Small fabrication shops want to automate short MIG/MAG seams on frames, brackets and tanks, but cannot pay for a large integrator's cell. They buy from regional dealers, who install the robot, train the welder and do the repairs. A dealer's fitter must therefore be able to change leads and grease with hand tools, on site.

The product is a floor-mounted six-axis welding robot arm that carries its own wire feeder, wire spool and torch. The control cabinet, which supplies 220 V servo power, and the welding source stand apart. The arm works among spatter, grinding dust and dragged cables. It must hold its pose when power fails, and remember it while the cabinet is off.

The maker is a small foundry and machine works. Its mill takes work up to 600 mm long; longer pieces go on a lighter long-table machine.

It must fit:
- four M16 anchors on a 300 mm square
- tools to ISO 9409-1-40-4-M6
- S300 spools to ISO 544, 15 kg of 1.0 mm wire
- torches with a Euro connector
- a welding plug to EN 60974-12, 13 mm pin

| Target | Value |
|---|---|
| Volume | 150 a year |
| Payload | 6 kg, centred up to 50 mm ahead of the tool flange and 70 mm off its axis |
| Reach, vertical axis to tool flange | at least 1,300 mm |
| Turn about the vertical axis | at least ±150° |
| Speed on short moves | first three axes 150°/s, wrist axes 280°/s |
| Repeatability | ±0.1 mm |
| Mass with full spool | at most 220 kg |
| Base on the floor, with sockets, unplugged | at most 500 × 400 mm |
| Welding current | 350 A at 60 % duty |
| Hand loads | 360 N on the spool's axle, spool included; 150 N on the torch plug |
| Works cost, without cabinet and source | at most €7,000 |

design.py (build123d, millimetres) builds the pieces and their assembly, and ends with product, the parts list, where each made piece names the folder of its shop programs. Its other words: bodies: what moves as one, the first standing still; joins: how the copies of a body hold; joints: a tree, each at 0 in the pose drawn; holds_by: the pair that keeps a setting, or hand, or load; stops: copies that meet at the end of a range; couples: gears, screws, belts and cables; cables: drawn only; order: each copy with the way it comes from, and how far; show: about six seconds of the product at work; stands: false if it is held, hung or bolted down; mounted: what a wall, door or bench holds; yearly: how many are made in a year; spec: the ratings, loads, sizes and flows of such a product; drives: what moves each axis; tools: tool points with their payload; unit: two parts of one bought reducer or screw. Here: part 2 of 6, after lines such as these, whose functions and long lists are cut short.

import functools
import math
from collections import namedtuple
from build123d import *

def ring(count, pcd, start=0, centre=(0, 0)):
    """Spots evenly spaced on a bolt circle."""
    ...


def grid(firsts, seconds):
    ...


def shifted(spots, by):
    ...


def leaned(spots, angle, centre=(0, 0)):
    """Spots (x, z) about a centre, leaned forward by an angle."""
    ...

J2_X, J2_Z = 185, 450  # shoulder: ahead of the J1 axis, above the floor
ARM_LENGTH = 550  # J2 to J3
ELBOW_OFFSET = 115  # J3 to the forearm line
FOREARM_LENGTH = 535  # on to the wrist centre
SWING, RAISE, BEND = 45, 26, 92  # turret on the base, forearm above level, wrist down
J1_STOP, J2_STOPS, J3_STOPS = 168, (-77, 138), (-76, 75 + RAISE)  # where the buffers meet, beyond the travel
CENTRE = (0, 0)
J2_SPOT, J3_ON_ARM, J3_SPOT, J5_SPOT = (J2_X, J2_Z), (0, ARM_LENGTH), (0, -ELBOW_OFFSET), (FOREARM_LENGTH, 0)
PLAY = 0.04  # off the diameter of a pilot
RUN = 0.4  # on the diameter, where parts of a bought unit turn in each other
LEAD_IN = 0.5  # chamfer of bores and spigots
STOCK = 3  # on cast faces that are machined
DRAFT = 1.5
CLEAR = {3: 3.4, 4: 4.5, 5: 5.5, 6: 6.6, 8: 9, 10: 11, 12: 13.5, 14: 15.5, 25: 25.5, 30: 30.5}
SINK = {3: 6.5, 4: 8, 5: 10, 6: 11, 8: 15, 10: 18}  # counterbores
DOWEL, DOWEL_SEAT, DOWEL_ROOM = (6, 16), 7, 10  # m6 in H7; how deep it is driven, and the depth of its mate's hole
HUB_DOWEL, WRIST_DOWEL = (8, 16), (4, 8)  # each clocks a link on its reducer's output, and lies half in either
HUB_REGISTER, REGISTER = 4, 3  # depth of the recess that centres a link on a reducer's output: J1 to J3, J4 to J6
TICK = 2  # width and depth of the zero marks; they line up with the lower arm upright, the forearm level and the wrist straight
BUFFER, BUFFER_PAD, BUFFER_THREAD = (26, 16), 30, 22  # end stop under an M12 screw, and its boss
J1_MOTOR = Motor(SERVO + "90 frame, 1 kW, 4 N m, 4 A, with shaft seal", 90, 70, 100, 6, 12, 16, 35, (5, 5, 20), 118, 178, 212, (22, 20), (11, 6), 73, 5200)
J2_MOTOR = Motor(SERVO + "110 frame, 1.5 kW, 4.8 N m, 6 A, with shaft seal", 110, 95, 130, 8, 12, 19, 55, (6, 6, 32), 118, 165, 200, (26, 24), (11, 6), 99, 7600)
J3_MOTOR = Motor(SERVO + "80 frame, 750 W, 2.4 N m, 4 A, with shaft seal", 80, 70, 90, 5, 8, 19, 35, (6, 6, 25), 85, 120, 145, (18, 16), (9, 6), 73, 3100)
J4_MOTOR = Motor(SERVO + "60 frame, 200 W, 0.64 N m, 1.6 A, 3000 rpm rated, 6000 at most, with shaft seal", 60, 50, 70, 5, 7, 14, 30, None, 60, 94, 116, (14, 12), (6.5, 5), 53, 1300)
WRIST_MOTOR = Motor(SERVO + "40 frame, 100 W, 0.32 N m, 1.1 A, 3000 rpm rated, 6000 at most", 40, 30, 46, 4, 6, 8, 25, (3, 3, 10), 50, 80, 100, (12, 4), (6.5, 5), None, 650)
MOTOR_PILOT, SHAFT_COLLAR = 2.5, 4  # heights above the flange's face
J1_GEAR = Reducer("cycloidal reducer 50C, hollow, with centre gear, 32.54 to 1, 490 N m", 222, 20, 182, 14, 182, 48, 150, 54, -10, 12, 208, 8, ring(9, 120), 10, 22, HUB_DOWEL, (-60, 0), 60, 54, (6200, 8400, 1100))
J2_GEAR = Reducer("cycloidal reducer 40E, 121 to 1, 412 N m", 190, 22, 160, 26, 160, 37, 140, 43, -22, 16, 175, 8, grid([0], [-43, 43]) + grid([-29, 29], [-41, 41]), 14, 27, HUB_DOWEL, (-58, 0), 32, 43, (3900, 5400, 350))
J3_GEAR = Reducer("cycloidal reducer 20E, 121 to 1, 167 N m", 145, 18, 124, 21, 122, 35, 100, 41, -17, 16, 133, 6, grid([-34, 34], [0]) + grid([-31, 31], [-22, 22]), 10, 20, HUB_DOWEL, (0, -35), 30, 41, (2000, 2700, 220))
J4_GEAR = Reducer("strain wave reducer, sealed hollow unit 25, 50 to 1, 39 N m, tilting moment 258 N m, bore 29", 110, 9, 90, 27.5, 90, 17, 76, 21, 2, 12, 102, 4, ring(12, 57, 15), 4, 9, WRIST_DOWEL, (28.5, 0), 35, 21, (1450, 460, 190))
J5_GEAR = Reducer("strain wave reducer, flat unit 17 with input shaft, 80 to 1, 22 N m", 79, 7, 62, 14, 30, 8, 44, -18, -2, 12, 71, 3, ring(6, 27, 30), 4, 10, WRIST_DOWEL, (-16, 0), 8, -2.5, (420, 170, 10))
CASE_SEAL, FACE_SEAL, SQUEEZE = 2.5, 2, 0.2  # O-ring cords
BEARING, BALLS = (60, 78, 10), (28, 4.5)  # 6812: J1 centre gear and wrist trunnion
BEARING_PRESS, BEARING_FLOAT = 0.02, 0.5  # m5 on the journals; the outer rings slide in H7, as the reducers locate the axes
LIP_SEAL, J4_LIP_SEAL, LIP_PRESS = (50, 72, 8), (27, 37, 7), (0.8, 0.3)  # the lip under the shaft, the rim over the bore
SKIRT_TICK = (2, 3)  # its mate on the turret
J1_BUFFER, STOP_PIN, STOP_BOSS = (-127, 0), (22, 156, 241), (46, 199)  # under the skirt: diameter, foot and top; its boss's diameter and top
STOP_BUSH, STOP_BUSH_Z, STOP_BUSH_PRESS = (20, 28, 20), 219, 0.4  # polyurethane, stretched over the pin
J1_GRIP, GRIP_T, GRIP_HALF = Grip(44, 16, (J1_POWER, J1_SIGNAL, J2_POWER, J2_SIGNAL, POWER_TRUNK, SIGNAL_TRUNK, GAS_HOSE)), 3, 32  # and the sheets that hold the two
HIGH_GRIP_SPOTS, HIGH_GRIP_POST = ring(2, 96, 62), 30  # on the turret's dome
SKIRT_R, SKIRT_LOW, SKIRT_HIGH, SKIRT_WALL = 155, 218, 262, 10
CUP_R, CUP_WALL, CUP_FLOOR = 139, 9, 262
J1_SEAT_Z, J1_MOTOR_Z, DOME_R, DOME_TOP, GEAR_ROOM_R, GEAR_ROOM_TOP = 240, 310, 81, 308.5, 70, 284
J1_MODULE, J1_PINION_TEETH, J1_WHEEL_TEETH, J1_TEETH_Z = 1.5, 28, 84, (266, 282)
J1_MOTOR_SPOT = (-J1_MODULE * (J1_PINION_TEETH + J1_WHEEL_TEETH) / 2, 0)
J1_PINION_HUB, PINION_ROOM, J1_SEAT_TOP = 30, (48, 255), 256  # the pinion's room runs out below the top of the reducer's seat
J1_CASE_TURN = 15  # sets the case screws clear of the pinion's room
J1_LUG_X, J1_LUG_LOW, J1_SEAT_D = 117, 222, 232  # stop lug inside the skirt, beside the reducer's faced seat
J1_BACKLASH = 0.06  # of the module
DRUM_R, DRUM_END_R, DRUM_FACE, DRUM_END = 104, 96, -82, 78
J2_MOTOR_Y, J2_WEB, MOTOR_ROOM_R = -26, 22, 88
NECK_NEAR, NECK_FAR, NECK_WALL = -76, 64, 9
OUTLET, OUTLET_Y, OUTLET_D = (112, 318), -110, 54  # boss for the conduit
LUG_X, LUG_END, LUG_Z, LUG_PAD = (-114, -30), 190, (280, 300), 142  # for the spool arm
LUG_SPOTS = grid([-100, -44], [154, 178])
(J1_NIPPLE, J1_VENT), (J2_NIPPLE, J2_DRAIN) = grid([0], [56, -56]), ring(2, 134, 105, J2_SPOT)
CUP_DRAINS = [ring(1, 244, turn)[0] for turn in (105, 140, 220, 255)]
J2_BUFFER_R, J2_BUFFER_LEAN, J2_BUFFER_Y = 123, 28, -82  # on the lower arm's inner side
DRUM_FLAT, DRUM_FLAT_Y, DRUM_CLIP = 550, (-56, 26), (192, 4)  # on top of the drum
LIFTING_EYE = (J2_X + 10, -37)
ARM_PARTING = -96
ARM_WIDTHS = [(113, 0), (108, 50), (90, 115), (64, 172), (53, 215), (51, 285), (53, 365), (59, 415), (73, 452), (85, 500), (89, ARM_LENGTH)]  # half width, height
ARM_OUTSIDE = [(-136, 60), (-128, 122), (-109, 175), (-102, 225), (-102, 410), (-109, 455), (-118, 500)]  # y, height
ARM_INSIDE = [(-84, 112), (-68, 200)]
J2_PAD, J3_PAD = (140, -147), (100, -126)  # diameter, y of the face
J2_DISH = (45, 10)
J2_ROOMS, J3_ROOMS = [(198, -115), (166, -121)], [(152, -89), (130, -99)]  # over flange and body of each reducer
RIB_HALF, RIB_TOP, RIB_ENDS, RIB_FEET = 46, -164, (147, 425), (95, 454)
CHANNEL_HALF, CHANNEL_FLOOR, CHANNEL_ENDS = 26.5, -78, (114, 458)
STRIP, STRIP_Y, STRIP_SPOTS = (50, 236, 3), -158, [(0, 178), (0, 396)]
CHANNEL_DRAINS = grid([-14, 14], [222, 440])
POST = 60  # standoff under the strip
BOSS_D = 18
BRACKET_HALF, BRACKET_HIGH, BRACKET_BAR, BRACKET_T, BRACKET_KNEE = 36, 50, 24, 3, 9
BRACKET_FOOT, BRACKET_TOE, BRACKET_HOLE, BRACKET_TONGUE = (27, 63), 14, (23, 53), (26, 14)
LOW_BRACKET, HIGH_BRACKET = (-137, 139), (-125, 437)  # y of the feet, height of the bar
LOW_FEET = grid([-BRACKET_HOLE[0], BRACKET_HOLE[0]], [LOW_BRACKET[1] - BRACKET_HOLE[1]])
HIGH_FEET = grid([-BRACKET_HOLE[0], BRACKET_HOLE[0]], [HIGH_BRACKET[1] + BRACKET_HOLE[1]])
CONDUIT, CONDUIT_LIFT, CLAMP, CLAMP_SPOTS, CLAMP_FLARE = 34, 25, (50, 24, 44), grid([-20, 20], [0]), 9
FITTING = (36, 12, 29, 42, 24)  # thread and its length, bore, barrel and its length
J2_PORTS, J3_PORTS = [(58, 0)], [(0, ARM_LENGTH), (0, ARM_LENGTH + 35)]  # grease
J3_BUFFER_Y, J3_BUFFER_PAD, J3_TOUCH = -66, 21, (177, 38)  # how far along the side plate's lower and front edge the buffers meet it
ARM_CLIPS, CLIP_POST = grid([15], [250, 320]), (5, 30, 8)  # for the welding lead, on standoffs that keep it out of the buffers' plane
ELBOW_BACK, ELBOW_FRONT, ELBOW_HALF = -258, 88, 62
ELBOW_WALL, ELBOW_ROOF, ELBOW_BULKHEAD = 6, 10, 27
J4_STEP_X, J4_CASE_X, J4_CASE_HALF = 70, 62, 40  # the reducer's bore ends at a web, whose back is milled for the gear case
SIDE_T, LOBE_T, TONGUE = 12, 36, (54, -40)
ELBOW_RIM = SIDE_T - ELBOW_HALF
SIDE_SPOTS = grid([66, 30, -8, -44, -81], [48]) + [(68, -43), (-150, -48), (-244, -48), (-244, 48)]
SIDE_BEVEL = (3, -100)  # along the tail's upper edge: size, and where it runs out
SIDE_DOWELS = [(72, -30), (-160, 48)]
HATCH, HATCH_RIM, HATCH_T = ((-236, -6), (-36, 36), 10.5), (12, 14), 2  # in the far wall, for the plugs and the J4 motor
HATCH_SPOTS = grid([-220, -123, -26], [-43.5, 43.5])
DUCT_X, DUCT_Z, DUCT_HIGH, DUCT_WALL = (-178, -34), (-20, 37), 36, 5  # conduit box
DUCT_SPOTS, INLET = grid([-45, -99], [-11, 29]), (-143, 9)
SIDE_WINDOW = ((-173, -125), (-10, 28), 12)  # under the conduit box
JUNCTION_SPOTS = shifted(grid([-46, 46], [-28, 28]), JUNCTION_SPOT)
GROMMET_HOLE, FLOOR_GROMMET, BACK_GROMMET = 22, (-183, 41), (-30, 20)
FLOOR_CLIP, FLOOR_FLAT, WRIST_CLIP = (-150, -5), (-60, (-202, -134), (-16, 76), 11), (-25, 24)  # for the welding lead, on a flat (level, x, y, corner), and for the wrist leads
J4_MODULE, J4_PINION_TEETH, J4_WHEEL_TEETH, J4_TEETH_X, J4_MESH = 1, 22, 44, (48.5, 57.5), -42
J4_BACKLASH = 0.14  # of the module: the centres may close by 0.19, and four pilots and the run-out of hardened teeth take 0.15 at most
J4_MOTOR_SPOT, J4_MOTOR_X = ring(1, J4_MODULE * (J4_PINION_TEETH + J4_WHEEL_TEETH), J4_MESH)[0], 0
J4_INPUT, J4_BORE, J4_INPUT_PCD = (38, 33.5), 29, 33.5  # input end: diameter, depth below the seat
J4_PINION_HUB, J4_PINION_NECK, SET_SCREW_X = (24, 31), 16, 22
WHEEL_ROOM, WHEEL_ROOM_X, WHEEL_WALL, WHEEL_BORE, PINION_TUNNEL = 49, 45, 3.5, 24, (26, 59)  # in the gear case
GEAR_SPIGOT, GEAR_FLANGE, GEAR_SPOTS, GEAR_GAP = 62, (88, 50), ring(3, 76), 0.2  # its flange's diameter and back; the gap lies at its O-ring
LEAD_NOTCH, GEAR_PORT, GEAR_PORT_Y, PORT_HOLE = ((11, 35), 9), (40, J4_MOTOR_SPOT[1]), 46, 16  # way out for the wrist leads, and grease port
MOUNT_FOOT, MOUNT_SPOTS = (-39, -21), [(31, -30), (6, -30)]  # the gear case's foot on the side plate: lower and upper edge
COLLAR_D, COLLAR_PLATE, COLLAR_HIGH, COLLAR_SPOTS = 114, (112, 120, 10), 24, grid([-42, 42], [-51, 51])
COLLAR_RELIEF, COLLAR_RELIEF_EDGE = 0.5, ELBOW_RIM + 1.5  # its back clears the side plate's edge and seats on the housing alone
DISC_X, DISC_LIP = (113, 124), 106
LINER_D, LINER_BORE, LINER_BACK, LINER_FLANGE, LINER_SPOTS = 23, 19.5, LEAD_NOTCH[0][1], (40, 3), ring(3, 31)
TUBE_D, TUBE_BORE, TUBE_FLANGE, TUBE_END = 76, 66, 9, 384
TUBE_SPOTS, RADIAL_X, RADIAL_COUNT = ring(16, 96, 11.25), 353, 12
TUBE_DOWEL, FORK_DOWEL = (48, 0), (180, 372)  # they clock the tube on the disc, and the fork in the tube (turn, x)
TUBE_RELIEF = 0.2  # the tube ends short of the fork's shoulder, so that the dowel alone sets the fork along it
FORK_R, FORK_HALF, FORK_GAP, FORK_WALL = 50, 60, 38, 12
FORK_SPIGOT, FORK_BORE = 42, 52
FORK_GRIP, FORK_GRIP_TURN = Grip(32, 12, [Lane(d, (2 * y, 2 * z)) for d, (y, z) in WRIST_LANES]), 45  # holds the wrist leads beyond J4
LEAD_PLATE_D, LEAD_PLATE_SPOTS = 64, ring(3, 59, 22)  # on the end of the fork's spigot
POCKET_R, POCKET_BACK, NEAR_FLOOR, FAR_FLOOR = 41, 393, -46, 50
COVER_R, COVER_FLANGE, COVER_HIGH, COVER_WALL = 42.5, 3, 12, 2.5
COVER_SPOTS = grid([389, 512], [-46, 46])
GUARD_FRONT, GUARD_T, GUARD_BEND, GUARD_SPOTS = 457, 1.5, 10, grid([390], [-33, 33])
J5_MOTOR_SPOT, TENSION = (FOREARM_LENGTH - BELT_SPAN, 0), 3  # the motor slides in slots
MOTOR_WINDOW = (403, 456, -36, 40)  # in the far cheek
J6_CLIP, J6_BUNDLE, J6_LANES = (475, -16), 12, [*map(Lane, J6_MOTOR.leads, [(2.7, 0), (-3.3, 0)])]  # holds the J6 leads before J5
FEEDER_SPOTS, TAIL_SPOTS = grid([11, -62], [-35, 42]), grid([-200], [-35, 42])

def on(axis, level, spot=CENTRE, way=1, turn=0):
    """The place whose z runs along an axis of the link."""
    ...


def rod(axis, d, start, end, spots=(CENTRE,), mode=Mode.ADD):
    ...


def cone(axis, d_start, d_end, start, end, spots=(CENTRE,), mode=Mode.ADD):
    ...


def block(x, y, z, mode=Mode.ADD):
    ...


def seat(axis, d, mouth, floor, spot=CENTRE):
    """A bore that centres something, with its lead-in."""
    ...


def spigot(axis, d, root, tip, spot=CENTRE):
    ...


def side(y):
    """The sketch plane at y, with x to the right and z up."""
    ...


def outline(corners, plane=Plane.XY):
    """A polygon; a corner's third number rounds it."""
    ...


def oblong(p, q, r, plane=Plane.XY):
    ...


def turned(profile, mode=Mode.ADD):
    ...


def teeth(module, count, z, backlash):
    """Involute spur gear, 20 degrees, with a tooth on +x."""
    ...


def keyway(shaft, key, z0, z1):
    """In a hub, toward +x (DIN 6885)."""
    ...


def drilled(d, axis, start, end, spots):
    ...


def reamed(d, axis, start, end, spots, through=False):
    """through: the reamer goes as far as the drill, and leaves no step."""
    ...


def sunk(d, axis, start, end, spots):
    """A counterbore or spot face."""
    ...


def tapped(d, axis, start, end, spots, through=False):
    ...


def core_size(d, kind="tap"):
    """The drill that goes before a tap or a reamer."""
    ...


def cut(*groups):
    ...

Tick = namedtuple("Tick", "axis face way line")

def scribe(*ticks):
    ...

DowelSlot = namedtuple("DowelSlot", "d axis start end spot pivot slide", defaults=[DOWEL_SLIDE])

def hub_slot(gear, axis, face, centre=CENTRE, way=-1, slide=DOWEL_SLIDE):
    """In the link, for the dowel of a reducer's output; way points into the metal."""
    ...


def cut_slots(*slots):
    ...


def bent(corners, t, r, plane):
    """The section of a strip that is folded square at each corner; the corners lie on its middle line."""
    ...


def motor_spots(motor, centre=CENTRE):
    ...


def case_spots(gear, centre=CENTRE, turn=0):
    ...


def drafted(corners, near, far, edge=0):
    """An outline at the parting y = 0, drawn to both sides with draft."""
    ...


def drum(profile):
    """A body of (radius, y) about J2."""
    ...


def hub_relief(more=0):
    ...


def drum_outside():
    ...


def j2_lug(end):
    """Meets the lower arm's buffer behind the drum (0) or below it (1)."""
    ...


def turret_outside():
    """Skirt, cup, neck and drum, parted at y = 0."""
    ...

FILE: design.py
@functools.cache
def turret_room():
    """Inside the cup and the neck; it is open above."""
    inner, top = CUP_R - CUP_WALL, J2_Z + 70
    with BuildPart() as room:
        revolve(outline([(0, DOME_TOP), (DOME_R - 2, DOME_TOP, 10), (DOME_R, CUP_FLOOR + 8, 6), (DOME_R + 18, CUP_FLOOR + 6, 12), (DOME_R + 32, CUP_FLOOR, 8),
                         (inner, CUP_FLOOR, 8), (inner - 7, top), (0, top)], Plane.XZ), Axis.Z)
        add(hub_relief(CUP_WALL), mode=Mode.SUBTRACT)
        add(drafted([(92, 278, 8), (122, 278, 8), (222, 368, 8), (92, 420, 8)], NECK_NEAR + NECK_WALL + 2, NECK_FAR - NECK_WALL))
        for y in (NECK_NEAR + NECK_WALL / 2 - 1, NECK_FAR - NECK_WALL / 2):  # the neck's cheeks stand on in the cup
            extrude(outline([(62, CUP_FLOOR - 1), (J2_X, CUP_FLOOR - 1), (J2_X, top), (110, top), (62, 430)], side(y)), NECK_WALL / 2 + 1, both=True, mode=Mode.SUBTRACT)
        add([drum_outside(), j2_lug(0)], mode=Mode.SUBTRACT)
        half = J1_MOTOR.frame / 2 + 3
        with BuildPart(mode=Mode.SUBTRACT):  # seat of the J1 motor
            extrude(oblong((-CUP_R - 10, J1_MOTOR_SPOT[0] + half), (-half - 2, half + 2), 10, Plane.XY.offset(CUP_FLOOR - 1)), J1_MOTOR_Z + STOCK - CUP_FLOOR + 1, taper=2)
    return room.part


@functools.cache
def turret_underside():
    """Room for the J1 reducer and its centre gear, as cast."""
    inner, face, bore = SKIRT_R - SKIRT_WALL, J1_SEAT_Z - STOCK, J1_GEAR.spigot_d / 2 - STOCK
    with BuildPart() as room:
        revolve(outline([(0, SKIRT_LOW - 12), (inner, SKIRT_LOW - 12), (inner - 1, J1_SEAT_Z + 9, 6), (J1_GEAR.flange_d / 2 + 6, J1_SEAT_Z + 9, 5), (J1_GEAR.flange_d / 2 + 3, face),
                         (bore, face), (bore - 1, J1_SEAT_TOP - STOCK), (GEAR_ROOM_R + 1, J1_SEAT_TOP - STOCK), (GEAR_ROOM_R, GEAR_ROOM_TOP, 4),
                         (29, GEAR_ROOM_TOP), (28, J1_MOTOR_Z + 6), (0, J1_MOTOR_Z + 6)], Plane.XZ), Axis.Z)
        half = -J1_BUFFER[0] * math.sin(math.radians(J1_STOP)) - STOP_BUSH[1] / 2
        block((J1_LUG_X, SKIRT_R), (-half, half), (J1_LUG_LOW, J1_SEAT_TOP), Mode.SUBTRACT)
    return room.part


J2_ROOM_Y = J2_MOTOR_Y - J2_WEB


@functools.cache
def drum_rooms():
    """For the J2 reducer and, behind a web, its motor."""
    bore = J2_GEAR.spigot_d / 2 - STOCK
    return (drum([(0, DRUM_FACE - 10), (bore, DRUM_FACE - 10), (bore - 2, J2_ROOM_Y, 4), (0, J2_ROOM_Y)]),
            drum([(0, J2_MOTOR_Y + STOCK), (MOTOR_ROOM_R - 3, J2_MOTOR_Y + STOCK, 4), (MOTOR_ROOM_R, DRUM_END + 10), (0, DRUM_END + 10)]))


TURRET_HOLES = [
    tapped(8, "Z", J1_SEAT_Z, J1_SEAT_Z + 17, case_spots(J1_GEAR, turn=J1_CASE_TURN)), tapped(6, "Z", J1_MOTOR_Z, J1_MOTOR_Z - 15, motor_spots(J1_MOTOR, J1_MOTOR_SPOT)),
    tapped(10, "Z", LUG_Z[1], LUG_Z[0], LUG_SPOTS, True), sunk(14, "Z", DOME_TOP, DOME_TOP - 2, [J1_NIPPLE, J1_VENT, *HIGH_GRIP_SPOTS]), tapped(6, "Z", DOME_TOP - 2, GEAR_ROOM_TOP, [J1_NIPPLE, J1_VENT], True),
    tapped(8, "Y", DRUM_FACE, DRUM_FACE + 21, case_spots(J2_GEAR, J2_SPOT)), tapped(FITTING[0], "Y", OUTLET_Y, OUTLET_Y + 16, [OUTLET]), sunk(core_size(FITTING[0]), "Y", OUTLET_Y, -60, [OUTLET]),
    tapped(8, "Y", J2_MOTOR_Y, J2_MOTOR_Y - 15, motor_spots(J2_MOTOR, J2_SPOT)), tapped(6, "Y", J2_MOTOR_Y, J2_ROOM_Y, [J2_NIPPLE, J2_DRAIN], True),
    drilled(CLEAR[6], "Z", CUP_FLOOR + 4, J1_SEAT_Z, CUP_DRAINS), tapped(6, "Z", DOME_TOP - 2, DOME_TOP - 13.5, HIGH_GRIP_SPOTS),
    tapped(12, "Z", DRUM_FLAT, DRUM_FLAT - 23, [LIFTING_EYE]), tapped(5, "Z", DRUM_FLAT, DRUM_FLAT - 8, [DRUM_CLIP])]
DRUM_TICK = Tick("Y", DRUM_FACE, 1, shifted(grid([J2_GEAR.flange_d / 2 + TICK, DRUM_R + TICK], [0]), J2_SPOT))
J2_MOTOR_SEAT = 158
BEARING_TOP = GEAR_ROOM_TOP + BEARING[2] + BEARING_FLOAT
SEAL_Z = (GEAR_ROOM_TOP + BEARING[2] + 2, GEAR_ROOM_TOP + BEARING[2] + 2 + LIP_SEAL[2])


def j1_motor_seat():
    half = J1_MOTOR.frame / 2 + 6
    return (-SKIRT_R - 20, J1_MOTOR_SPOT[0] + half), (-half, half), 11


def make_turret():
    with BuildPart() as turret:
        add(turret_outside())
        add([turret_room(), turret_underside(), *drum_rooms()], mode=Mode.SUBTRACT)
        rod("Z", 2 * SKIRT_R + 10, SKIRT_LOW - 20, SKIRT_LOW, mode=Mode.SUBTRACT)
        rod("Z", J1_SEAT_D, SKIRT_LOW, J1_SEAT_Z, mode=Mode.SUBTRACT)
        seat("Z", J1_GEAR.spigot_d, J1_SEAT_Z, J1_SEAT_TOP)
        block((SKIRT_R - SKIRT_WALL - 2, SKIRT_R + 2), (-SKIRT_TICK[0] / 2, SKIRT_TICK[0] / 2), (SKIRT_LOW, SKIRT_LOW + SKIRT_TICK[1]), Mode.SUBTRACT)
        seat("Z", BEARING[1], GEAR_ROOM_TOP, BEARING_TOP)
        seat("Z", LIP_SEAL[1], BEARING_TOP, SEAL_Z[1])
        extrude(oblong(*j1_motor_seat(), Plane.XY.offset(J1_MOTOR_Z)), 20, mode=Mode.SUBTRACT)
        seat("Z", J1_MOTOR.pilot, J1_MOTOR_Z, J1_MOTOR_Z - 4, J1_MOTOR_SPOT)
        rod("Z", PINION_ROOM[0], J1_MOTOR_Z, PINION_ROOM[1], [J1_MOTOR_SPOT], Mode.SUBTRACT)
        block((LUG_X[0] - 10, LUG_X[1] + 10), (LUG_PAD, LUG_END + 5), (LUG_Z[1], LUG_Z[1] + 10), Mode.SUBTRACT)
        rod("Y", 2 * DRUM_R + 2, DRUM_FACE - STOCK, DRUM_FACE, [J2_SPOT], Mode.SUBTRACT)
        seat("Y", J2_GEAR.spigot_d, DRUM_FACE, DRUM_FACE + J2_GEAR.spigot + 1, J2_SPOT)
        rod("Y", J2_MOTOR_SEAT, J2_MOTOR_Y + STOCK + 1, J2_MOTOR_Y, [J2_SPOT], Mode.SUBTRACT)
        seat("Y", J2_MOTOR.pilot, J2_MOTOR_Y, J2_ROOM_Y, J2_SPOT)
        rod("Y", OUTLET_D + 2, OUTLET_Y - STOCK, OUTLET_Y, [OUTLET], Mode.SUBTRACT)
        block((J2_X - DRUM_R, J2_X + DRUM_R), DRUM_FLAT_Y, (DRUM_FLAT, J2_Z + DRUM_R + 1), Mode.SUBTRACT)
        cut(*TURRET_HOLES)
        scribe(DRUM_TICK)
    return turret.part


J1_PINION_LENGTH = J1_MOTOR_Z - SHAFT_COLLAR - J1_TEETH_Z[0]
J1_FACE = J1_TEETH_Z[1] - J1_TEETH_Z[0]


def j1_pinion_profile(over, bore=J1_MOTOR.shaft):
    """z = 0 bears on the motor shaft's collar."""
    return [(bore, 0, LEAD_IN), (J1_PINION_HUB, 0, LEAD_IN), (J1_PINION_HUB, J1_PINION_LENGTH - J1_FACE), (over, J1_PINION_LENGTH - J1_FACE), (over, J1_PINION_LENGTH), (bore, J1_PINION_LENGTH, LEAD_IN)]


def make_j1_pinion():
    with BuildPart() as pinion:
        extrude(teeth(J1_MODULE, J1_PINION_TEETH, J1_PINION_LENGTH - J1_FACE, J1_BACKLASH), J1_FACE, dir=(0, 0, 1))
        rod("Z", J1_PINION_HUB, 0, J1_PINION_LENGTH)
        turned(j1_pinion_profile(J1_MODULE * (J1_PINION_TEETH + 3)), Mode.INTERSECT)
        keyway(J1_MOTOR.shaft, J1_MOTOR.key, 0, J1_PINION_LENGTH)
    return pinion.part


# ================================================================ lower arm
def arm_outline(y):
    """The arm's outline at y, drawn in by the draft."""
    less = abs(y - ARM_PARTING) * math.tan(math.radians(DRAFT))
    flank = [(half - less, z) for half, z in ARM_WIDTHS]
    (low, _), (high, _) = flank[0], flank[-1]
    with BuildSketch(side(y)) as sketch:
        with BuildLine():
            Spline(*flank, tangents=((0, 1), (0, 1)))
            ThreePointArc((high, ARM_LENGTH), (0, ARM_LENGTH + high), (-high, ARM_LENGTH))
            Spline(*[(-x, z) for x, z in flank[::-1]], tangents=((0, -1), (0, -1)))
            ThreePointArc((-low, 0), (0, -low), (low, 0))
        make_face()
    return sketch.sketch


def hub_room(rooms, mouth, spot):
    """A reducer's room in a hub, as cast."""
    (wide, first), (narrow, second) = rooms
    profile = [(0, mouth + 1), (wide / 2 + 1, mouth + 1), (wide / 2, first, 3), (narrow / 2 + 0.5, first, 3), (narrow / 2, second, 3), (narrow / 2 - 7, second), (narrow / 2 - 8, second + 2), (0, second + 2)]
    with BuildPart() as room:
        revolve(outline(profile, Plane.XY.offset(spot[1])), Axis((0, 0, spot[1]), (0, 1, 0)))
    return room.part


def hub_rooms():
    return hub_room(J2_ROOMS, ARM_INSIDE[0][0], CENTRE), hub_room(J3_ROOMS, ARM_INSIDE[1][0], J3_ON_ARM)


@functools.cache
def arm_channel():
    """Between the ribs; its floor rises with the web toward the shoulder."""
    (low_y, low_z), (_, high_z), web = *ARM_INSIDE, CHANNEL_FLOOR - ARM_INSIDE[1][0]
    with BuildPart() as channel:
        extrude(oblong((-CHANNEL_HALF, CHANNEL_HALF), CHANNEL_ENDS, 12, side(RIB_TOP - 1)), CHANNEL_FLOOR - RIB_TOP + 1, dir=(0, 1, 0), taper=DRAFT)
        fillet(channel.edges().group_by(Axis.Y)[-1], 5)
        extrude(outline([(low_y + web - 2, low_z), (CHANNEL_FLOOR + 1, high_z + 10), (CHANNEL_FLOOR + 1, low_z)], Plane.YZ), 2 * CHANNEL_HALF, both=True, mode=Mode.SUBTRACT)
    return channel.part


POST_Y = STRIP_Y + POST
J2_BUFFERS = leaned([(0, J2_BUFFER_R)], J2_BUFFER_LEAN)
J3_BUFFERS = [*leaned([(-J3_TOUCH[0], ELBOW_OFFSET - ELBOW_HALF - BUFFER[0] / 2)], J3_STOPS[0] - RAISE, J3_ON_ARM), *leaned([(ELBOW_FRONT + BUFFER[0] / 2, J3_TOUCH[1])], J3_STOPS[1] - RAISE, J3_ON_ARM)]
ARM_BUFFERS = [(J2_BUFFER_Y, J2_BUFFERS, BUFFER_PAD), (J3_BUFFER_Y, J3_BUFFERS, J3_BUFFER_PAD)]


@functools.cache
def arm_casting():
    low, high = -2 * ARM_WIDTHS[0][0], ARM_LENGTH + 2 * ARM_WIDTHS[-1][0]
    with BuildPart() as arm:
        for y in (ARM_OUTSIDE[0][0] - 4, ARM_INSIDE[1][0] + 4):
            loft([arm_outline(ARM_PARTING), arm_outline(y)], ruled=True)
        with BuildSketch(Plane.YZ):  # the web cranks from the shoulder's plane to the elbow's
            with BuildLine():
                Spline(*ARM_OUTSIDE[:4], tangents=((0, 1), (0, 1)))
                Line(*ARM_OUTSIDE[3:5])
                Spline(*ARM_OUTSIDE[4:], tangents=((0, 1), (0, 1)))
                Polyline(ARM_OUTSIDE[-1], (ARM_OUTSIDE[-1][0], high), (ARM_INSIDE[1][0], high), ARM_INSIDE[1])
                Spline(*ARM_INSIDE[::-1], tangents=((0, -1), (0, -1)))
                Polyline(ARM_INSIDE[0], (ARM_INSIDE[0][0], low), (ARM_OUTSIDE[0][0], low), ARM_OUTSIDE[0])
            make_face()
        extrude(amount=-low, both=True, mode=Mode.INTERSECT)
        rim = [edge for face in arm.faces() if face.normal_at().Y < -0.8 for edge in face.edges() if abs(edge.position_at(0.5).X) > 40 or edge.geom_type != GeomType.LINE]
        fillet(rim, 4)
        with BuildPart() as ribs:
            lean = (ARM_PARTING - RIB_TOP) * math.tan(math.radians(DRAFT))
            loft([oblong((-RIB_HALF - 0.5, RIB_HALF + 0.5), RIB_FEET, 6, side(ARM_PARTING - 2)), oblong((lean - RIB_HALF, RIB_HALF - lean), RIB_ENDS, 6, side(RIB_TOP))], ruled=True)
            fillet(ribs.edges().group_by(Axis.Y)[0], 3)
        fillet(arm.edges(Select.NEW), 2)
        add(arm_channel(), mode=Mode.SUBTRACT)
        cone("Y", BOSS_D + 3, BOSS_D, CHANNEL_FLOOR + 1, POST_Y - 2, STRIP_SPOTS)
        cone("Y", BUFFER_PAD - 4, BUFFER_PAD - 7, CHANNEL_FLOOR + 1, POST_Y, J3_BUFFERS[:1])
        for y, spots, pad in ARM_BUFFERS:
            cone("Y", pad + 1, pad, y - 8, y, spots)
        for feet, (y, _) in ((LOW_FEET, LOW_BRACKET), (HIGH_FEET, HIGH_BRACKET)):
            cone("Y", BOSS_D + 1, BOSS_D, y + 14, y - 2, feet)
        for (d, y), spot in ((J2_PAD, CENTRE), (J3_PAD, J3_ON_ARM)):
            cone("Y", d + 2, d, y + 18, y - STOCK, [spot])
            fillet(arm.edges(Select.NEW), 3)
        cone("Y", J2_DISH[0] + 2, J2_DISH[0] - 2, J2_PAD[1] - STOCK, J2_PAD[1] + J2_DISH[1], mode=Mode.SUBTRACT)
        add(hub_rooms(), mode=Mode.SUBTRACT)
    return arm.part


J2_OUT_Y, J3_OUT_Y = DRUM_FACE - J2_GEAR.out, -ELBOW_HALF - J3_GEAR.out
J3_HUB_SPOTS = shifted(J3_GEAR.out_spots, J3_ON_ARM)
ARM_HOLES = [
    drilled(CLEAR[14], "Y", J2_PAD[1], J2_OUT_Y, J2_GEAR.out_spots), drilled(CLEAR[10], "Y", J3_PAD[1], J3_OUT_Y, J3_HUB_SPOTS),
    tapped(8, "Y", J2_PAD[1], J2_OUT_Y, J2_PORTS, True), tapped(6, "Y", J3_PAD[1], J3_OUT_Y, J3_PORTS, True),
    *[holes for spots, y in ((STRIP_SPOTS, POST_Y), (LOW_FEET, LOW_BRACKET[0]), (HIGH_FEET, HIGH_BRACKET[0]))
      for holes in (sunk(BOSS_D + 4, "Y", y - 2, y, spots), tapped(6, "Y", y, y + 12, spots))],
    tapped(5, "Y", ARM_INSIDE[1][0], CHANNEL_FLOOR, ARM_CLIPS, True), drilled(CLEAR[6], "Y", CHANNEL_FLOOR, ARM_INSIDE[1][0], CHANNEL_DRAINS)]
ARM_INNER_HOLES = [tapped(12, "Y", y, y - BUFFER_THREAD, spots) for y, spots, _ in ARM_BUFFERS]
ARM_SLOTS = [hub_slot(J2_GEAR, "Y", J2_OUT_Y), hub_slot(J3_GEAR, "Y", J3_OUT_Y, J3_ON_ARM)]
ARM_TICKS = [Tick("Y", ARM_INSIDE[0][0], -1, grid([J2_ROOMS[0][0] / 2 - TICK, ARM_WIDTHS[0][0] + TICK], [0])),
             Tick("Y", ARM_INSIDE[1][0], -1, shifted(grid([0], [J3_ROOMS[0][0] / 2 - TICK, ARM_WIDTHS[-1][0] + TICK]), J3_ON_ARM))]


def make_lower_arm():
    with BuildPart() as arm:
        add(arm_casting())
        for (d, y), spot, gear, rooms, out in ((J2_PAD, CENTRE, J2_GEAR, J2_ROOMS, J2_OUT_Y), (J3_PAD, J3_ON_ARM, J3_GEAR, J3_ROOMS, J3_OUT_Y)):
            rod("Y", d + 4, y - STOCK, y, [spot], Mode.SUBTRACT)
            rod("Y", rooms[1][0] - 10, out + HUB_REGISTER + 3, out + HUB_REGISTER, [spot], Mode.SUBTRACT)
            seat("Y", gear.out_d, out + HUB_REGISTER, out, spot)
        cut(*ARM_HOLES, *ARM_INNER_HOLES)
        cut_slots(*ARM_SLOTS)
        scribe(*ARM_TICKS)
    return arm.part


STRIP_Z = (STRIP_SPOTS[0][1] + STRIP_SPOTS[1][1]) / 2
STRIP_HOLES = [drilled(CLEAR[6], "Z", 0, STRIP[2], shifted(STRIP_SPOTS, (0, -STRIP_Z)))]


def make_cable_strip():
    with BuildPart() as strip:
        with BuildSketch():
            RectangleRounded(STRIP[0], STRIP[1], 3)
        extrude(amount=STRIP[2])
        cut(*STRIP_HOLES)
    return strip.part


BRACKET_HOLES = [drilled(CLEAR[6], "Z", 0, BRACKET_T, grid([-BRACKET_HOLE[0], BRACKET_HOLE[0]], [BRACKET_HOLE[1]])), drilled(CLEAR[4], "Z", BRACKET_HIGH, BRACKET_HIGH - BRACKET_T, CLAMP_SPOTS)]


def make_conduit_bracket():
    """A bridge over the conduit; its legs slant toward the hub (+y)."""
    t, half, high, bar = BRACKET_T, BRACKET_HALF, BRACKET_HIGH, BRACKET_BAR / 2
    x, z, knee = half - t / 2, high - t / 2, BRACKET_KNEE
    with BuildPart() as bracket:
        extrude(bent([(BRACKET_TOE, t / 2), (x, t / 2), (x, z), (-x, z), (-x, t / 2), (-BRACKET_TOE, t / 2)], t, t, side(0)), 2 * BRACKET_FOOT[1], both=True)
        extrude(outline([(BRACKET_FOOT[0], 0), (BRACKET_FOOT[1], 0), (BRACKET_FOOT[1], knee), (bar, high - knee), (bar, high), (-bar, high), (-bar, high - knee), (BRACKET_FOOT[0], knee)], Plane.YZ),
                2 * half, both=True, mode=Mode.INTERSECT)
        wide, long = BRACKET_TONGUE[0] / 2, bar + BRACKET_TONGUE[1]
        extrude(outline([(-wide - 6, -bar), (-wide, -long, 3), (wide, -long, 3), (wide + 6, -bar)], Plane.XY.offset(high - t)), t, dir=(0, 0, 1))
        cut(*BRACKET_HOLES)
    return bracket.part


# ================================================================ elbow
J3_MOTOR_Y = LOBE_T - ELBOW_HALF

ELBOW_HOLES = [
    tapped(6, "Y", ELBOW_RIM, ELBOW_RIM + 15, SIDE_SPOTS), drilled(GROMMET_HOLE, "Z", -ELBOW_HALF, ELBOW_WALL + 3 - ELBOW_HALF, [FLOOR_GROMMET]),
    drilled(CLEAR[4], "X", J4_STEP_X, J4_CASE_X, GEAR_SPOTS), sunk(SINK[4], "X", J4_STEP_X, J4_STEP_X - 4, GEAR_SPOTS), tapped(5, "X", ELBOW_FRONT, ELBOW_FRONT - 11, COLLAR_SPOTS),
    tapped(6, "Z", ELBOW_HALF, ELBOW_HALF - ELBOW_ROOF - 3, FEEDER_SPOTS + TAIL_SPOTS, True), drilled(GROMMET_HOLE, "X", ELBOW_BACK, ELBOW_BACK + ELBOW_WALL + 3, [BACK_GROMMET]),
    reamed(DOWEL[0], "Y", ELBOW_RIM, ELBOW_RIM + DOWEL_ROOM, SIDE_DOWELS[:1]), tapped(4, "Y", ELBOW_HALF, ELBOW_HALF - ELBOW_WALL, HATCH_SPOTS, True),
    drilled(PORT_HOLE, "Y", ELBOW_HALF, ELBOW_HALF - ELBOW_WALL, [GEAR_PORT]), tapped(5, "Z", FLOOR_FLAT[0], FLOOR_FLAT[0] + 8, [FLOOR_CLIP])]
ELBOW_SLOT = DowelSlot(DOWEL[0], "Y", ELBOW_RIM, ELBOW_RIM + DOWEL_ROOM, *SIDE_DOWELS[::-1])
WEB_CUTTER, WEB_DEEP = 20, GEAR_FLANGE[0] / 2 + 1  # the mill that faces the web's back, and how far in y
NOTCH = ((-TONGUE[0] - 3, TONGUE[0] + 3), (-ELBOW_HALF - 20, TONGUE[1] + 1), 6.5)


def elbow_room():
    """Its corners at the rim; a rib stands under each screw and dowel of the side plate."""
    back, front, half, root = ELBOW_BACK + ELBOW_WALL, ELBOW_FRONT - ELBOW_BULKHEAD, 6.5, 5.5
    walls = []
    for wall in (ELBOW_WALL - ELBOW_HALF, ELBOW_HALF - ELBOW_ROOF + 2):
        (corner, z), *ribs = sorted((x, z) for x, z in SIDE_SPOTS + SIDE_DOWELS if z * wall > 0 and x < front)
        crest = z - math.copysign(half, z)
        corners = [(back, crest, root), (corner + half, crest, half), (corner + half, wall, root)]
        for x, _ in ribs:
            corners += [(x - half, wall, root), (x - half, crest, half - 1), (x + half, crest, half - 1), (x + half, wall, root)]
        walls.append([*corners, (front, wall, 9)])
    return walls[0] + walls[1][::-1]


@functools.cache
def elbow_casting():
    """A tub that the side plate closes; it is parted at its rim."""
    rim, deep = side(ELBOW_RIM - STOCK), 2 * ELBOW_HALF - SIDE_T + STOCK
    with BuildPart() as tub:
        extrude(oblong((ELBOW_BACK, ELBOW_FRONT + STOCK + 2), (-ELBOW_HALF, ELBOW_HALF + STOCK + 2), 5, rim), deep, dir=(0, 1, 0), taper=1.1)
        fillet(tub.edges().group_by(Axis.Y)[-1], 2.5)
        with BuildPart(mode=Mode.SUBTRACT) as room:
            extrude(outline(elbow_room(), rim), deep - ELBOW_WALL, dir=(0, 1, 0))
            draft(room.faces().sort_by(Axis.Y)[1:-1], rim, -DRAFT)
            fillet(room.edges().group_by(Axis.Y)[-1], 2)
    return tub.part


def make_elbow_housing():
    far = -2 * ELBOW_BACK
    with BuildPart() as tub:
        add(elbow_casting())
        block((-far, ELBOW_FRONT), (ELBOW_RIM, far), (-far, ELBOW_HALF), Mode.INTERSECT)
        extrude(oblong(*NOTCH, side(ELBOW_RIM)), LOBE_T - SIDE_T + 1, dir=(0, 1, 0), mode=Mode.SUBTRACT)
        seat("X", J4_GEAR.spigot_d, ELBOW_FRONT, J4_STEP_X)
        rod("X", GEAR_SPIGOT, J4_STEP_X, J4_CASE_X - 5, mode=Mode.SUBTRACT)
        with BuildSketch(side(ELBOW_RIM)):
            with Locations((J4_CASE_X - WEB_CUTTER / 2, 0)):
                SlotCenterToCenter(2 * J4_CASE_HALF, WEB_CUTTER, rotation=90)
        extrude(amount=ELBOW_RIM - WEB_DEEP, mode=Mode.SUBTRACT)
        extrude(oblong(*FLOOR_FLAT[1:], Plane.XY.offset(FLOOR_FLAT[0])), ELBOW_WALL, dir=(0, 0, -1), mode=Mode.SUBTRACT)
        extrude(oblong(*HATCH, side(ELBOW_HALF)), ELBOW_WALL + 1, dir=(0, -1, 0), mode=Mode.SUBTRACT)
        cut(*ELBOW_HOLES)
        cut_slots(ELBOW_SLOT)
    return tub.part


def make_elbow_hatch():
    """y is the elbow's z."""
    with BuildPart() as hatch:
        extrude(oblong(*[(low - rim, high + rim) for (low, high), rim in zip(HATCH, HATCH_RIM)], 8), HATCH_T)
        cut(drilled(CLEAR[4], "Z", 0, HATCH_T, HATCH_SPOTS))
    return hatch.part


SIDE_HOLES = [
    drilled(CLEAR[6], "Y", -ELBOW_HALF, ELBOW_RIM, SIDE_SPOTS + MOUNT_SPOTS), sunk(SINK[6], "Y", -ELBOW_HALF, 5 - ELBOW_HALF, SIDE_SPOTS + MOUNT_SPOTS),
    tapped(6, "Y", -ELBOW_HALF, 14 - ELBOW_HALF, case_spots(J3_GEAR, J3_SPOT)), tapped(4, "Y", -ELBOW_HALF, ELBOW_RIM, DUCT_SPOTS, True),
    tapped(5, "Y", J3_MOTOR_Y, J3_MOTOR_Y - 9.5, motor_spots(J3_MOTOR, J3_SPOT)), tapped(4, "Y", ELBOW_RIM, ELBOW_RIM - 7.5, JUNCTION_SPOTS),
    reamed(DOWEL[0], "Y", ELBOW_RIM, ELBOW_RIM - DOWEL_SEAT, SIDE_DOWELS), tapped(5, "Y", ELBOW_RIM, ELBOW_RIM - 7.5, [WRIST_CLIP])]
SIDE_TICK = Tick("Y", -ELBOW_HALF, 1, shifted(grid([0], [ELBOW_FRONT - 4, ELBOW_FRONT + 8]), J3_SPOT))


def side_outline(y):
    with BuildSketch(side(y)) as sketch:
        add(outline([(ELBOW_FRONT, ELBOW_HALF, 2), (ELBOW_BACK, ELBOW_HALF, 5), (ELBOW_BACK, -ELBOW_HALF, 5), (-ELBOW_FRONT, -ELBOW_HALF, 16), (-ELBOW_FRONT, -ELBOW_OFFSET), (ELBOW_FRONT, -ELBOW_OFFSET)]))
        with Locations(J3_SPOT):
            Circle(ELBOW_FRONT)
    return sketch.sketch


def make_side_plate():
    """Closes the elbow and carries the J3 reducer and motor in its thick lobe."""
    step, far = -ELBOW_HALF - 0.5, ELBOW_FRONT + 20
    with BuildPart() as plate:
        extrude(side_outline(-ELBOW_HALF), LOBE_T, dir=(0, 1, 0))
        extrude(outline([(far, step), (far, far), (ELBOW_BACK - 5, far), (ELBOW_BACK - 5, -far), (-far, -far), (-far, step - 20), (-ELBOW_FRONT, step - 20), (-ELBOW_FRONT, step, 3), (-TONGUE[0], step, 3.5),
                         (-TONGUE[0], TONGUE[1], 8), (*TONGUE, 8), (TONGUE[0], step, 3.5)], side(ELBOW_RIM)), LOBE_T, dir=(0, 1, 0), mode=Mode.SUBTRACT)
        seat("Y", J3_GEAR.spigot_d, -ELBOW_HALF, J3_GEAR.spigot + 1 - ELBOW_HALF, J3_SPOT)
        seat("Y", J3_MOTOR.pilot, J3_MOTOR_Y, -ELBOW_HALF, J3_SPOT)
        extrude(oblong(*SIDE_WINDOW, side(-ELBOW_HALF)), SIDE_T, dir=(0, 1, 0), mode=Mode.SUBTRACT)
        depth, edge, end = SIDE_BEVEL[0] + 1, ELBOW_HALF + 1, SIDE_BEVEL[1]
        extrude(outline([(-ELBOW_HALF, edge - depth), (depth - ELBOW_HALF, edge), (-ELBOW_HALF, edge)], Plane.YZ.offset(end)), end - ELBOW_BACK, dir=(-1, 0, 0), mode=Mode.SUBTRACT)
        cone("Y", 2 * depth, 0, -ELBOW_HALF, depth - ELBOW_HALF, [(end, edge)], Mode.SUBTRACT)
        cut(*SIDE_HOLES)
        scribe(SIDE_TICK)
    return plate.part


DUCT_Y, DUCT_LID, DUCT_EDGE = -ELBOW_HALF - DUCT_HIGH, 10, 1.5
DUCT_HOLES = [drilled(CLEAR[4], "Y", DUCT_Y, -ELBOW_HALF, DUCT_SPOTS), sunk(SINK[4], "Y", DUCT_Y, DUCT_Y + 4, DUCT_SPOTS), tapped(FITTING[0], "Y", DUCT_Y, DUCT_Y + DUCT_LID, [INLET], True)]


def make_conduit_box():
    (x0, x1), (z0, z1), w = DUCT_X, DUCT_Z, DUCT_WALL
    waist = DUCT_SPOTS[2][0] - 7
    with BuildPart() as box:
        extrude(oblong(DUCT_X, DUCT_Z, 4, side(DUCT_Y)), DUCT_HIGH, dir=(0, 1, 0))
        chamfer(box.edges().group_by(Axis.Y)[0], DUCT_EDGE)
        extrude(outline([(x0 + w, z0 + w, 6.5), (waist, z0 + w, 6.5), (waist, z0 + 16, 3), (x1 - w, z0 + 16, 6.5), (x1 - w, z1 - 15, 6.5), (waist, z1 - 15, 3), (waist, z1 - w, 6.5), (x0 + w, z1 - w, 6.5)],
                        side(-ELBOW_HALF)), DUCT_HIGH - DUCT_LID, dir=(0, -1, 0), mode=Mode.SUBTRACT)
        cut(*DUCT_HOLES)
    return box.part


J4_SEAT_X = ELBOW_FRONT + COLLAR_PLATE[2]
GEAR_FACE_X, J4_SEAL_X = J4_SEAT_X - J4_GEAR.spigot - GEAR_GAP, WHEEL_ROOM_X - J4_LIP_SEAL[2]
GEAR_FAR = J4_MOTOR_SPOT[0] + J4_MOTOR.frame / 2
GEAR_GROOVE = (J4_MOTOR.seal, J4_MOTOR.seal + 2.7 * FACE_SEAL, (1 - SQUEEZE) * FACE_SEAL - GEAR_GAP)  # inside, outside, depth
GEAR_NOTCH = (LEAD_NOTCH[0], (MOUNT_FOOT[1], GEAR_FLANGE[0]), 6.5)
GEAR_HOLES = [tapped(4, "X", J4_CASE_X, J4_CASE_X - 9, GEAR_SPOTS), sunk(LINER_D + 0.5, "X", J4_SEAL_X, LINER_BACK - 1, [CENTRE]),
              sunk(PINION_TUNNEL[0], "X", J4_MOTOR_X, PINION_TUNNEL[1], [J4_MOTOR_SPOT]), tapped(5, "X", J4_MOTOR_X, J4_MOTOR_X + 11, motor_spots(J4_MOTOR, J4_MOTOR_SPOT)),
              sunk(PORT_HOLE, "Y", GEAR_FAR, GEAR_PORT_Y, [GEAR_PORT]), tapped(6, "Y", GEAR_PORT_Y, J4_MOTOR_SPOT[0] + PINION_TUNNEL[0] / 2 - 1, [GEAR_PORT], True),
              tapped(6, "Y", ELBOW_RIM, ELBOW_RIM + 12, MOUNT_SPOTS)]


def gear_case_outline(x, room=False):
    """The motor's square with the foot; with room, the wall round the wheel too."""
    (y, z), half, (low, high) = J4_MOTOR_SPOT, J4_MOTOR.frame / 2, MOUNT_FOOT
    with BuildSketch(Plane.YZ.offset(x)) as sketch:
        add(outline([(ELBOW_RIM, low), (y - half, low, 6.5), (y - half, z - half, 3), (y + half, z - half, 4), (y + half, z + half, 4), (y - half, z + half, 1), (y - half, high, 6.5), (ELBOW_RIM, high)]))
        if room:
            Circle(WHEEL_ROOM / 2 + WHEEL_WALL)
            fillet([v for v in sketch.vertices() if abs(math.hypot(v.X, v.Y) - WHEEL_ROOM / 2 - WHEEL_WALL) < 0.01 and v.X * v.Y > 0], 6.5)
    return sketch.sketch


def gear_flange_outline():
    with BuildSketch(Plane.YZ.offset(GEAR_FLANGE[1])) as sketch:
        Circle(GEAR_FLANGE[0] / 2)
        with Locations(J4_MOTOR_SPOT):
            Circle(PINION_TUNNEL[0] / 2 + WHEEL_WALL)
        make_hull()
        Rectangle(2 * GEAR_FLANGE[0], 2 * J4_CASE_HALF - 1, mode=Mode.INTERSECT)
    return sketch.sketch


def make_j4_gear_case():
    """Carries the motor and holds the spur pair's grease: O-rings seal it on motor and reducer, and a lip seal on the wheel's hub."""
    (notch, notch_y), (inner, outer, deep) = LEAD_NOTCH, GEAR_GROOVE
    with BuildPart() as case:
        extrude(gear_case_outline(J4_MOTOR_X), notch[1] - J4_MOTOR_X, dir=(1, 0, 0))
        extrude(gear_case_outline(notch[1], True), GEAR_FLANGE[1] - notch[1], dir=(1, 0, 0))
        extrude(gear_flange_outline(), J4_CASE_X - GEAR_FLANGE[1], dir=(1, 0, 0))
        spigot("X", GEAR_SPIGOT - PLAY, J4_CASE_X, GEAR_FACE_X)
        rod("X", outer, GEAR_FACE_X, GEAR_FACE_X - deep, mode=Mode.SUBTRACT)
        rod("X", inner, GEAR_FACE_X, GEAR_FACE_X - deep)
        rod("X", WHEEL_ROOM, GEAR_FACE_X, WHEEL_ROOM_X, mode=Mode.SUBTRACT)
        seat("X", J4_LIP_SEAL[1], WHEEL_ROOM_X, J4_SEAL_X)
        seat("X", J4_MOTOR.pilot, J4_MOTOR_X, J4_MOTOR_X + MOTOR_PILOT + 0.5, J4_MOTOR_SPOT)
        extrude(oblong(*GEAR_NOTCH, side(ELBOW_RIM)), notch_y - ELBOW_RIM, dir=(0, 1, 0), mode=Mode.SUBTRACT)
        cut(*GEAR_HOLES)
    return case.part


J4_PINION_X = J4_MOTOR_X + SHAFT_COLLAR
J4_PINION_Z = [x - J4_PINION_X for x in J4_TEETH_X]
J4_PINION_BORE = J4_MOTOR.reach - SHAFT_COLLAR + 2
J4_PINION_HOLES = [tapped(4, axis, J4_PINION_HUB[0] / 2, 4, [(0, SET_SCREW_X - J4_PINION_X)], True) for axis in "XY"]


def j4_pinion_profile(over, bore=J4_MOTOR.shaft):
    (hub, long), (z0, z1) = J4_PINION_HUB, J4_PINION_Z
    return [(bore, 0, LEAD_IN), (hub, 0, LEAD_IN), (hub, long), (J4_PINION_NECK, long), (J4_PINION_NECK, z0), (over, z0), (over, z1), (0, z1), (0, J4_PINION_BORE), (bore, J4_PINION_BORE)]


def make_j4_pinion():
    with BuildPart() as pinion:
        turned(j4_pinion_profile(J4_PINION_NECK + 1))
        extrude(teeth(J4_MODULE, J4_PINION_TEETH, J4_PINION_Z[0], J4_BACKLASH), J4_PINION_Z[1] - J4_PINION_Z[0], dir=(0, 0, 1))
        cut(*J4_PINION_HOLES)
    return pinion.part


J4_WHEEL_X = J4_SEAL_X + 0.5  # the wheel's z = 0
J4_WHEEL_Z = [J4_TEETH_X[0] + 0.5 - J4_WHEEL_X, J4_TEETH_X[1] - 0.5 - J4_WHEEL_X]
J4_WHEEL_SEAT = J4_SEAT_X - J4_INPUT[1] - J4_WHEEL_X
J4_WHEEL_HOLES = [drilled(CLEAR[3], "Z", J4_WHEEL_Z[0], J4_WHEEL_SEAT, ring(6, J4_INPUT_PCD))]


def j4_wheel_profile(over, more=0):
    """The lip seal runs on its hub, and its spigot centres it in the reducer's hollow shaft; more is left on both for grinding."""
    (z0, z1), face, hub, pilot = J4_WHEEL_Z, J4_WHEEL_SEAT, J4_LIP_SEAL[0] + more, J4_BORE - PLAY + more
    return [(WHEEL_BORE, 0, 0.3), (hub, 0, 0.6), (hub, z0), (over, z0), (over, z1), (J4_INPUT[0] + 2, z1), (J4_INPUT[0] + 2, face), (pilot, face), (pilot, face + 4, LEAD_IN), (WHEEL_BORE, face + 4, 1)]


def make_j4_wheel():
    with BuildPart() as wheel:
        turned(j4_wheel_profile(J4_INPUT[0] + 3))
        extrude(teeth(J4_MODULE, J4_WHEEL_TEETH, J4_WHEEL_Z[0], J4_BACKLASH), J4_WHEEL_Z[1] - J4_WHEEL_Z[0], dir=(0, 0, 1))
        rod("Z", WHEEL_BORE, *J4_WHEEL_Z, mode=Mode.SUBTRACT)
        cut(*J4_WHEEL_HOLES)
    return wheel.part


COLLAR_BORE = J4_GEAR.flange_d + RUN
COLLAR_HOLES = [drilled(CLEAR[5], "Z", COLLAR_PLATE[2], 0, COLLAR_SPOTS), sunk(SINK[5], "Z", COLLAR_PLATE[2], COLLAR_PLATE[2] - 5, COLLAR_SPOTS), tapped(4, "Z", COLLAR_PLATE[2], 0, case_spots(J4_GEAR), True)]
COLLAR_TICK = Tick("Z", COLLAR_HIGH, -1, grid([0], [COLLAR_BORE / 2 - TICK, COLLAR_D / 2 + TICK]))


def make_forearm_collar():
    """The J4 reducer's flange sits on its plate, inside its ring; the reducer's spigot centres it on the housing."""
    wide, high, t = COLLAR_PLATE
    with BuildPart() as collar:
        extrude(oblong((-wide / 2 - 2, wide / 2 + 2), (-high / 2, high / 2), 5), t)
        spigot("Z", COLLAR_D, t, COLLAR_HIGH)
        rod("Z", COLLAR_BORE, t, COLLAR_HIGH, mode=Mode.SUBTRACT)
        seat("Z", J4_GEAR.spigot_d, t, 0)
        block((-wide, COLLAR_RELIEF_EDGE), (-high, high), (0, COLLAR_RELIEF), Mode.SUBTRACT)
        cut(*COLLAR_HOLES)
        scribe(COLLAR_TICK)
    return collar.part


# ================================================================ forearm; turned pieces have z along it
J4_OUT_X = J4_SEAT_X + J4_GEAR.out
DISC_FACE, DISC_BACK, DISC_ROOM = DISC_X[1] + 4, J4_OUT_X - REGISTER, (J4_GEAR.bore + 5, J4_OUT_X + 3)  # the room clears the input shaft's end
DISC_PROFILE = [(LINER_D, DISC_ROOM[1]), DISC_ROOM, (DISC_ROOM[0], J4_OUT_X), (J4_GEAR.out_d, J4_OUT_X), (J4_GEAR.out_d, DISC_BACK, LEAD_IN), (DISC_LIP, DISC_BACK), (DISC_LIP, DISC_X[0], LEAD_IN),
                (COLLAR_D, DISC_X[0], LEAD_IN), (COLLAR_D, DISC_X[1], LEAD_IN), (TUBE_BORE - PLAY, DISC_X[1]), (TUBE_BORE - PLAY, DISC_FACE, LEAD_IN), (LINER_D, DISC_FACE, LEAD_IN)]
DISC_HOLES = [drilled(CLEAR[4], "Z", DISC_FACE, J4_OUT_X, J4_GEAR.out_spots), tapped(5, "Z", DISC_X[1], DISC_BACK, TUBE_SPOTS, True), tapped(3, "Z", DISC_FACE, DISC_ROOM[1], LINER_SPOTS, True),
              reamed(WRIST_DOWEL[0], "Z", DISC_X[1], DISC_X[1] - WRIST_DOWEL[1] / 2, [TUBE_DOWEL])]
DISC_SLOT = hub_slot(J4_GEAR, "Z", J4_OUT_X, way=1)
DISC_TICK = Tick("Z", DISC_X[0], 1, grid([0], [DISC_LIP / 2 - TICK, COLLAR_D / 2 + TICK]))


def make_j4_output_disc():
    with BuildPart() as disc:
        turned(DISC_PROFILE)
        cut(*DISC_HOLES)
        cut_slots(DISC_SLOT)
        scribe(DISC_TICK)
    return disc.part


LINER_FACE = DISC_FACE + LINER_FLANGE[1]
LINER_PROFILE = [(LINER_BORE, LINER_BACK, LEAD_IN), (LINER_D - 0.2, LINER_BACK, 0.3), (LINER_D - 0.2, DISC_FACE), (LINER_FLANGE[0], DISC_FACE), (LINER_FLANGE[0], LINER_FACE, LEAD_IN), (LINER_BORE, LINER_FACE, 1)]
LINER_HOLES = [drilled(CLEAR[3], "Z", LINER_FACE, DISC_FACE, LINER_SPOTS)]


def make_cable_liner():
    """Keeps the wrist cables off the reducer's spinning bore."""
    with BuildPart() as liner:
        turned(LINER_PROFILE)
        cut(*LINER_HOLES)
    return liner.part


TUBE_FACE = DISC_X[1] + TUBE_FLANGE
TUBE_PROFILE = [(TUBE_BORE, DISC_X[1], LEAD_IN), (COLLAR_D, DISC_X[1], LEAD_IN), (COLLAR_D, TUBE_FACE, 1), (TUBE_D, TUBE_FACE, 3),
                (TUBE_D, TUBE_END - TUBE_RELIEF, LEAD_IN), (TUBE_BORE, TUBE_END - TUBE_RELIEF, 1)]
TUBE_HOLES = [drilled(CLEAR[5], "Z", DISC_X[1], TUBE_FACE, TUBE_SPOTS)]
TUBE_SLOT = DowelSlot(WRIST_DOWEL[0], "Z", DISC_X[1], DISC_X[1] + WRIST_DOWEL[1] / 2 + 1, TUBE_DOWEL, CENTRE)
RADIAL_TURNS = [-7 + 360 * k / RADIAL_COUNT for k in range(RADIAL_COUNT)]


def radial(turn, r, x=RADIAL_X):
    """A place on the forearm tube, with z outward."""
    return Rot(-turn, 0, 0) * on("Y", -r, (x, 0), -1)


def on_fork_dowel(r):
    return radial(FORK_DOWEL[0], r, FORK_DOWEL[1])


TUBE_AT = on("X", 0)


def make_forearm_tube():
    with BuildPart() as tube:
        turned(TUBE_PROFILE)
        cut(*TUBE_HOLES)
        cut_slots(TUBE_SLOT)
        with Locations(*[TUBE_AT.inverse() * radial(turn, TUBE_D / 2) for turn in RADIAL_TURNS]):
            Cylinder(CLEAR[4] / 2, 2 * (TUBE_D - TUBE_BORE), mode=Mode.SUBTRACT)
        with Locations(TUBE_AT.inverse() * on_fork_dowel(TUBE_D / 2)):
            Cylinder(DOWEL[0] / 2, 2 * (TUBE_D - TUBE_BORE), mode=Mode.SUBTRACT)
    return tube.part


def racetrack(back, r, y, corner=0):
    """From a square back to a round end about J5."""
    with BuildSketch(side(y)) as sketch:
        with Locations(((back + FOREARM_LENGTH) / 2, 0)):
            Rectangle(FOREARM_LENGTH - back, 2 * r)
        with Locations(J5_SPOT):
            Circle(r)
        if corner:
            fillet(sketch.vertices().group_by(Axis.X)[0], corner)
    return sketch.sketch


FORK_TIP = TUBE_END - FORK_SPIGOT
FORK_HOLES = [*[tapped(3, "Y", s * FORK_HALF, s * (FORK_HALF - 7), COVER_SPOTS) for s in (-1, 1)], *[tapped(3, "Z", s * FORK_R, s * (FORK_R - 7), GUARD_SPOTS) for s in (-1, 1)],
              tapped(3, "Y", NEAR_FLOOR, -FORK_GAP, case_spots(J5_GEAR, J5_SPOT), True), tapped(3, "X", FORK_TIP, FORK_TIP + 7, LEAD_PLATE_SPOTS), tapped(5, "Y", FAR_FLOOR, FAR_FLOOR - 7.5, [J6_CLIP])]
BEARING_Y, BEARING_SHOULDER = FAR_FLOOR - BEARING[2] - BEARING_FLOAT, 73
FORK_CORNER, MOTOR_WINDOW_R, MOTOR_SLOT = 8.5, 4.5, WRIST_MOTOR.pilot + 0.2
FORK_TICK = Tick("X", FOREARM_LENGTH + FORK_R, -1, grid([TICK - FORK_GAP, -FORK_GAP - 8], [0]))


def make_wrist_fork():
    with BuildPart() as fork:
        extrude(racetrack(TUBE_END, FORK_R, 0), FORK_HALF, both=True)
        spigot("X", TUBE_BORE - PLAY, TUBE_END, FORK_TIP)
        extrude(oblong((TUBE_END + FORK_WALL, 2 * FOREARM_LENGTH), (-FORK_GAP, FORK_GAP), FORK_CORNER), FORK_R + 1, both=True, mode=Mode.SUBTRACT)
        rod("X", FORK_BORE, FORK_TIP, TUBE_END + FORK_WALL + 2, mode=Mode.SUBTRACT)
        for floor in (NEAR_FLOOR, FAR_FLOOR):
            extrude(racetrack(POCKET_BACK, POCKET_R, floor, FORK_CORNER), FORK_HALF, dir=(0, floor, 0), mode=Mode.SUBTRACT)
        seat("Y", J5_GEAR.spigot_d, NEAR_FLOOR, -FORK_GAP, J5_SPOT)
        with BuildSketch(side(NEAR_FLOOR)):
            with Locations(J5_MOTOR_SPOT):
                SlotCenterToCenter(TENSION, MOTOR_SLOT)
            with Locations(*motor_spots(WRIST_MOTOR, J5_MOTOR_SPOT)):
                SlotCenterToCenter(TENSION, CLEAR[4])
        extrude(amount=NEAR_FLOOR + FORK_GAP, mode=Mode.SUBTRACT)
        seat("Y", BEARING[1], FAR_FLOOR, BEARING_Y, J5_SPOT)
        rod("Y", BEARING_SHOULDER, BEARING_Y, FORK_GAP, [J5_SPOT], Mode.SUBTRACT)
        extrude(oblong(MOTOR_WINDOW[:2], MOTOR_WINDOW[2:], MOTOR_WINDOW_R, side(FAR_FLOOR)), FAR_FLOOR - FORK_GAP + 1, dir=(0, -1, 0), mode=Mode.SUBTRACT)
        cut(*FORK_HOLES)
        scribe(FORK_TICK)
        with Locations(*[radial(turn, TUBE_BORE / 2) for turn in RADIAL_TURNS]):
            Cylinder(2, TUBE_BORE - FORK_BORE + 4, mode=Mode.SUBTRACT)
        with Locations(on_fork_dowel(TUBE_BORE / 2)):
            Cylinder(DOWEL[0] / 2, TUBE_BORE - FORK_BORE + 4, mode=Mode.SUBTRACT)
    return fork.part


def make_lead_plate():
    """Carries the clamp of the wrist leads; its screws lie in open slots."""
    with BuildPart() as plate:
        with BuildSketch():
            Circle(LEAD_PLATE_D / 2)
            Circle(FORK_GRIP.hole / 2, mode=Mode.SUBTRACT)
            for y, z in LEAD_PLATE_SPOTS:
                SlotCenterPoint((2 * y, 2 * z), (y, z), CLEAR[3], mode=Mode.SUBTRACT)
        extrude(amount=GRIP_T)
    return plate.part


COVER_HOLES = [drilled(CLEAR[3], "Y", 0, -COVER_FLANGE, COVER_SPOTS)]
COVER_ROUND = 3
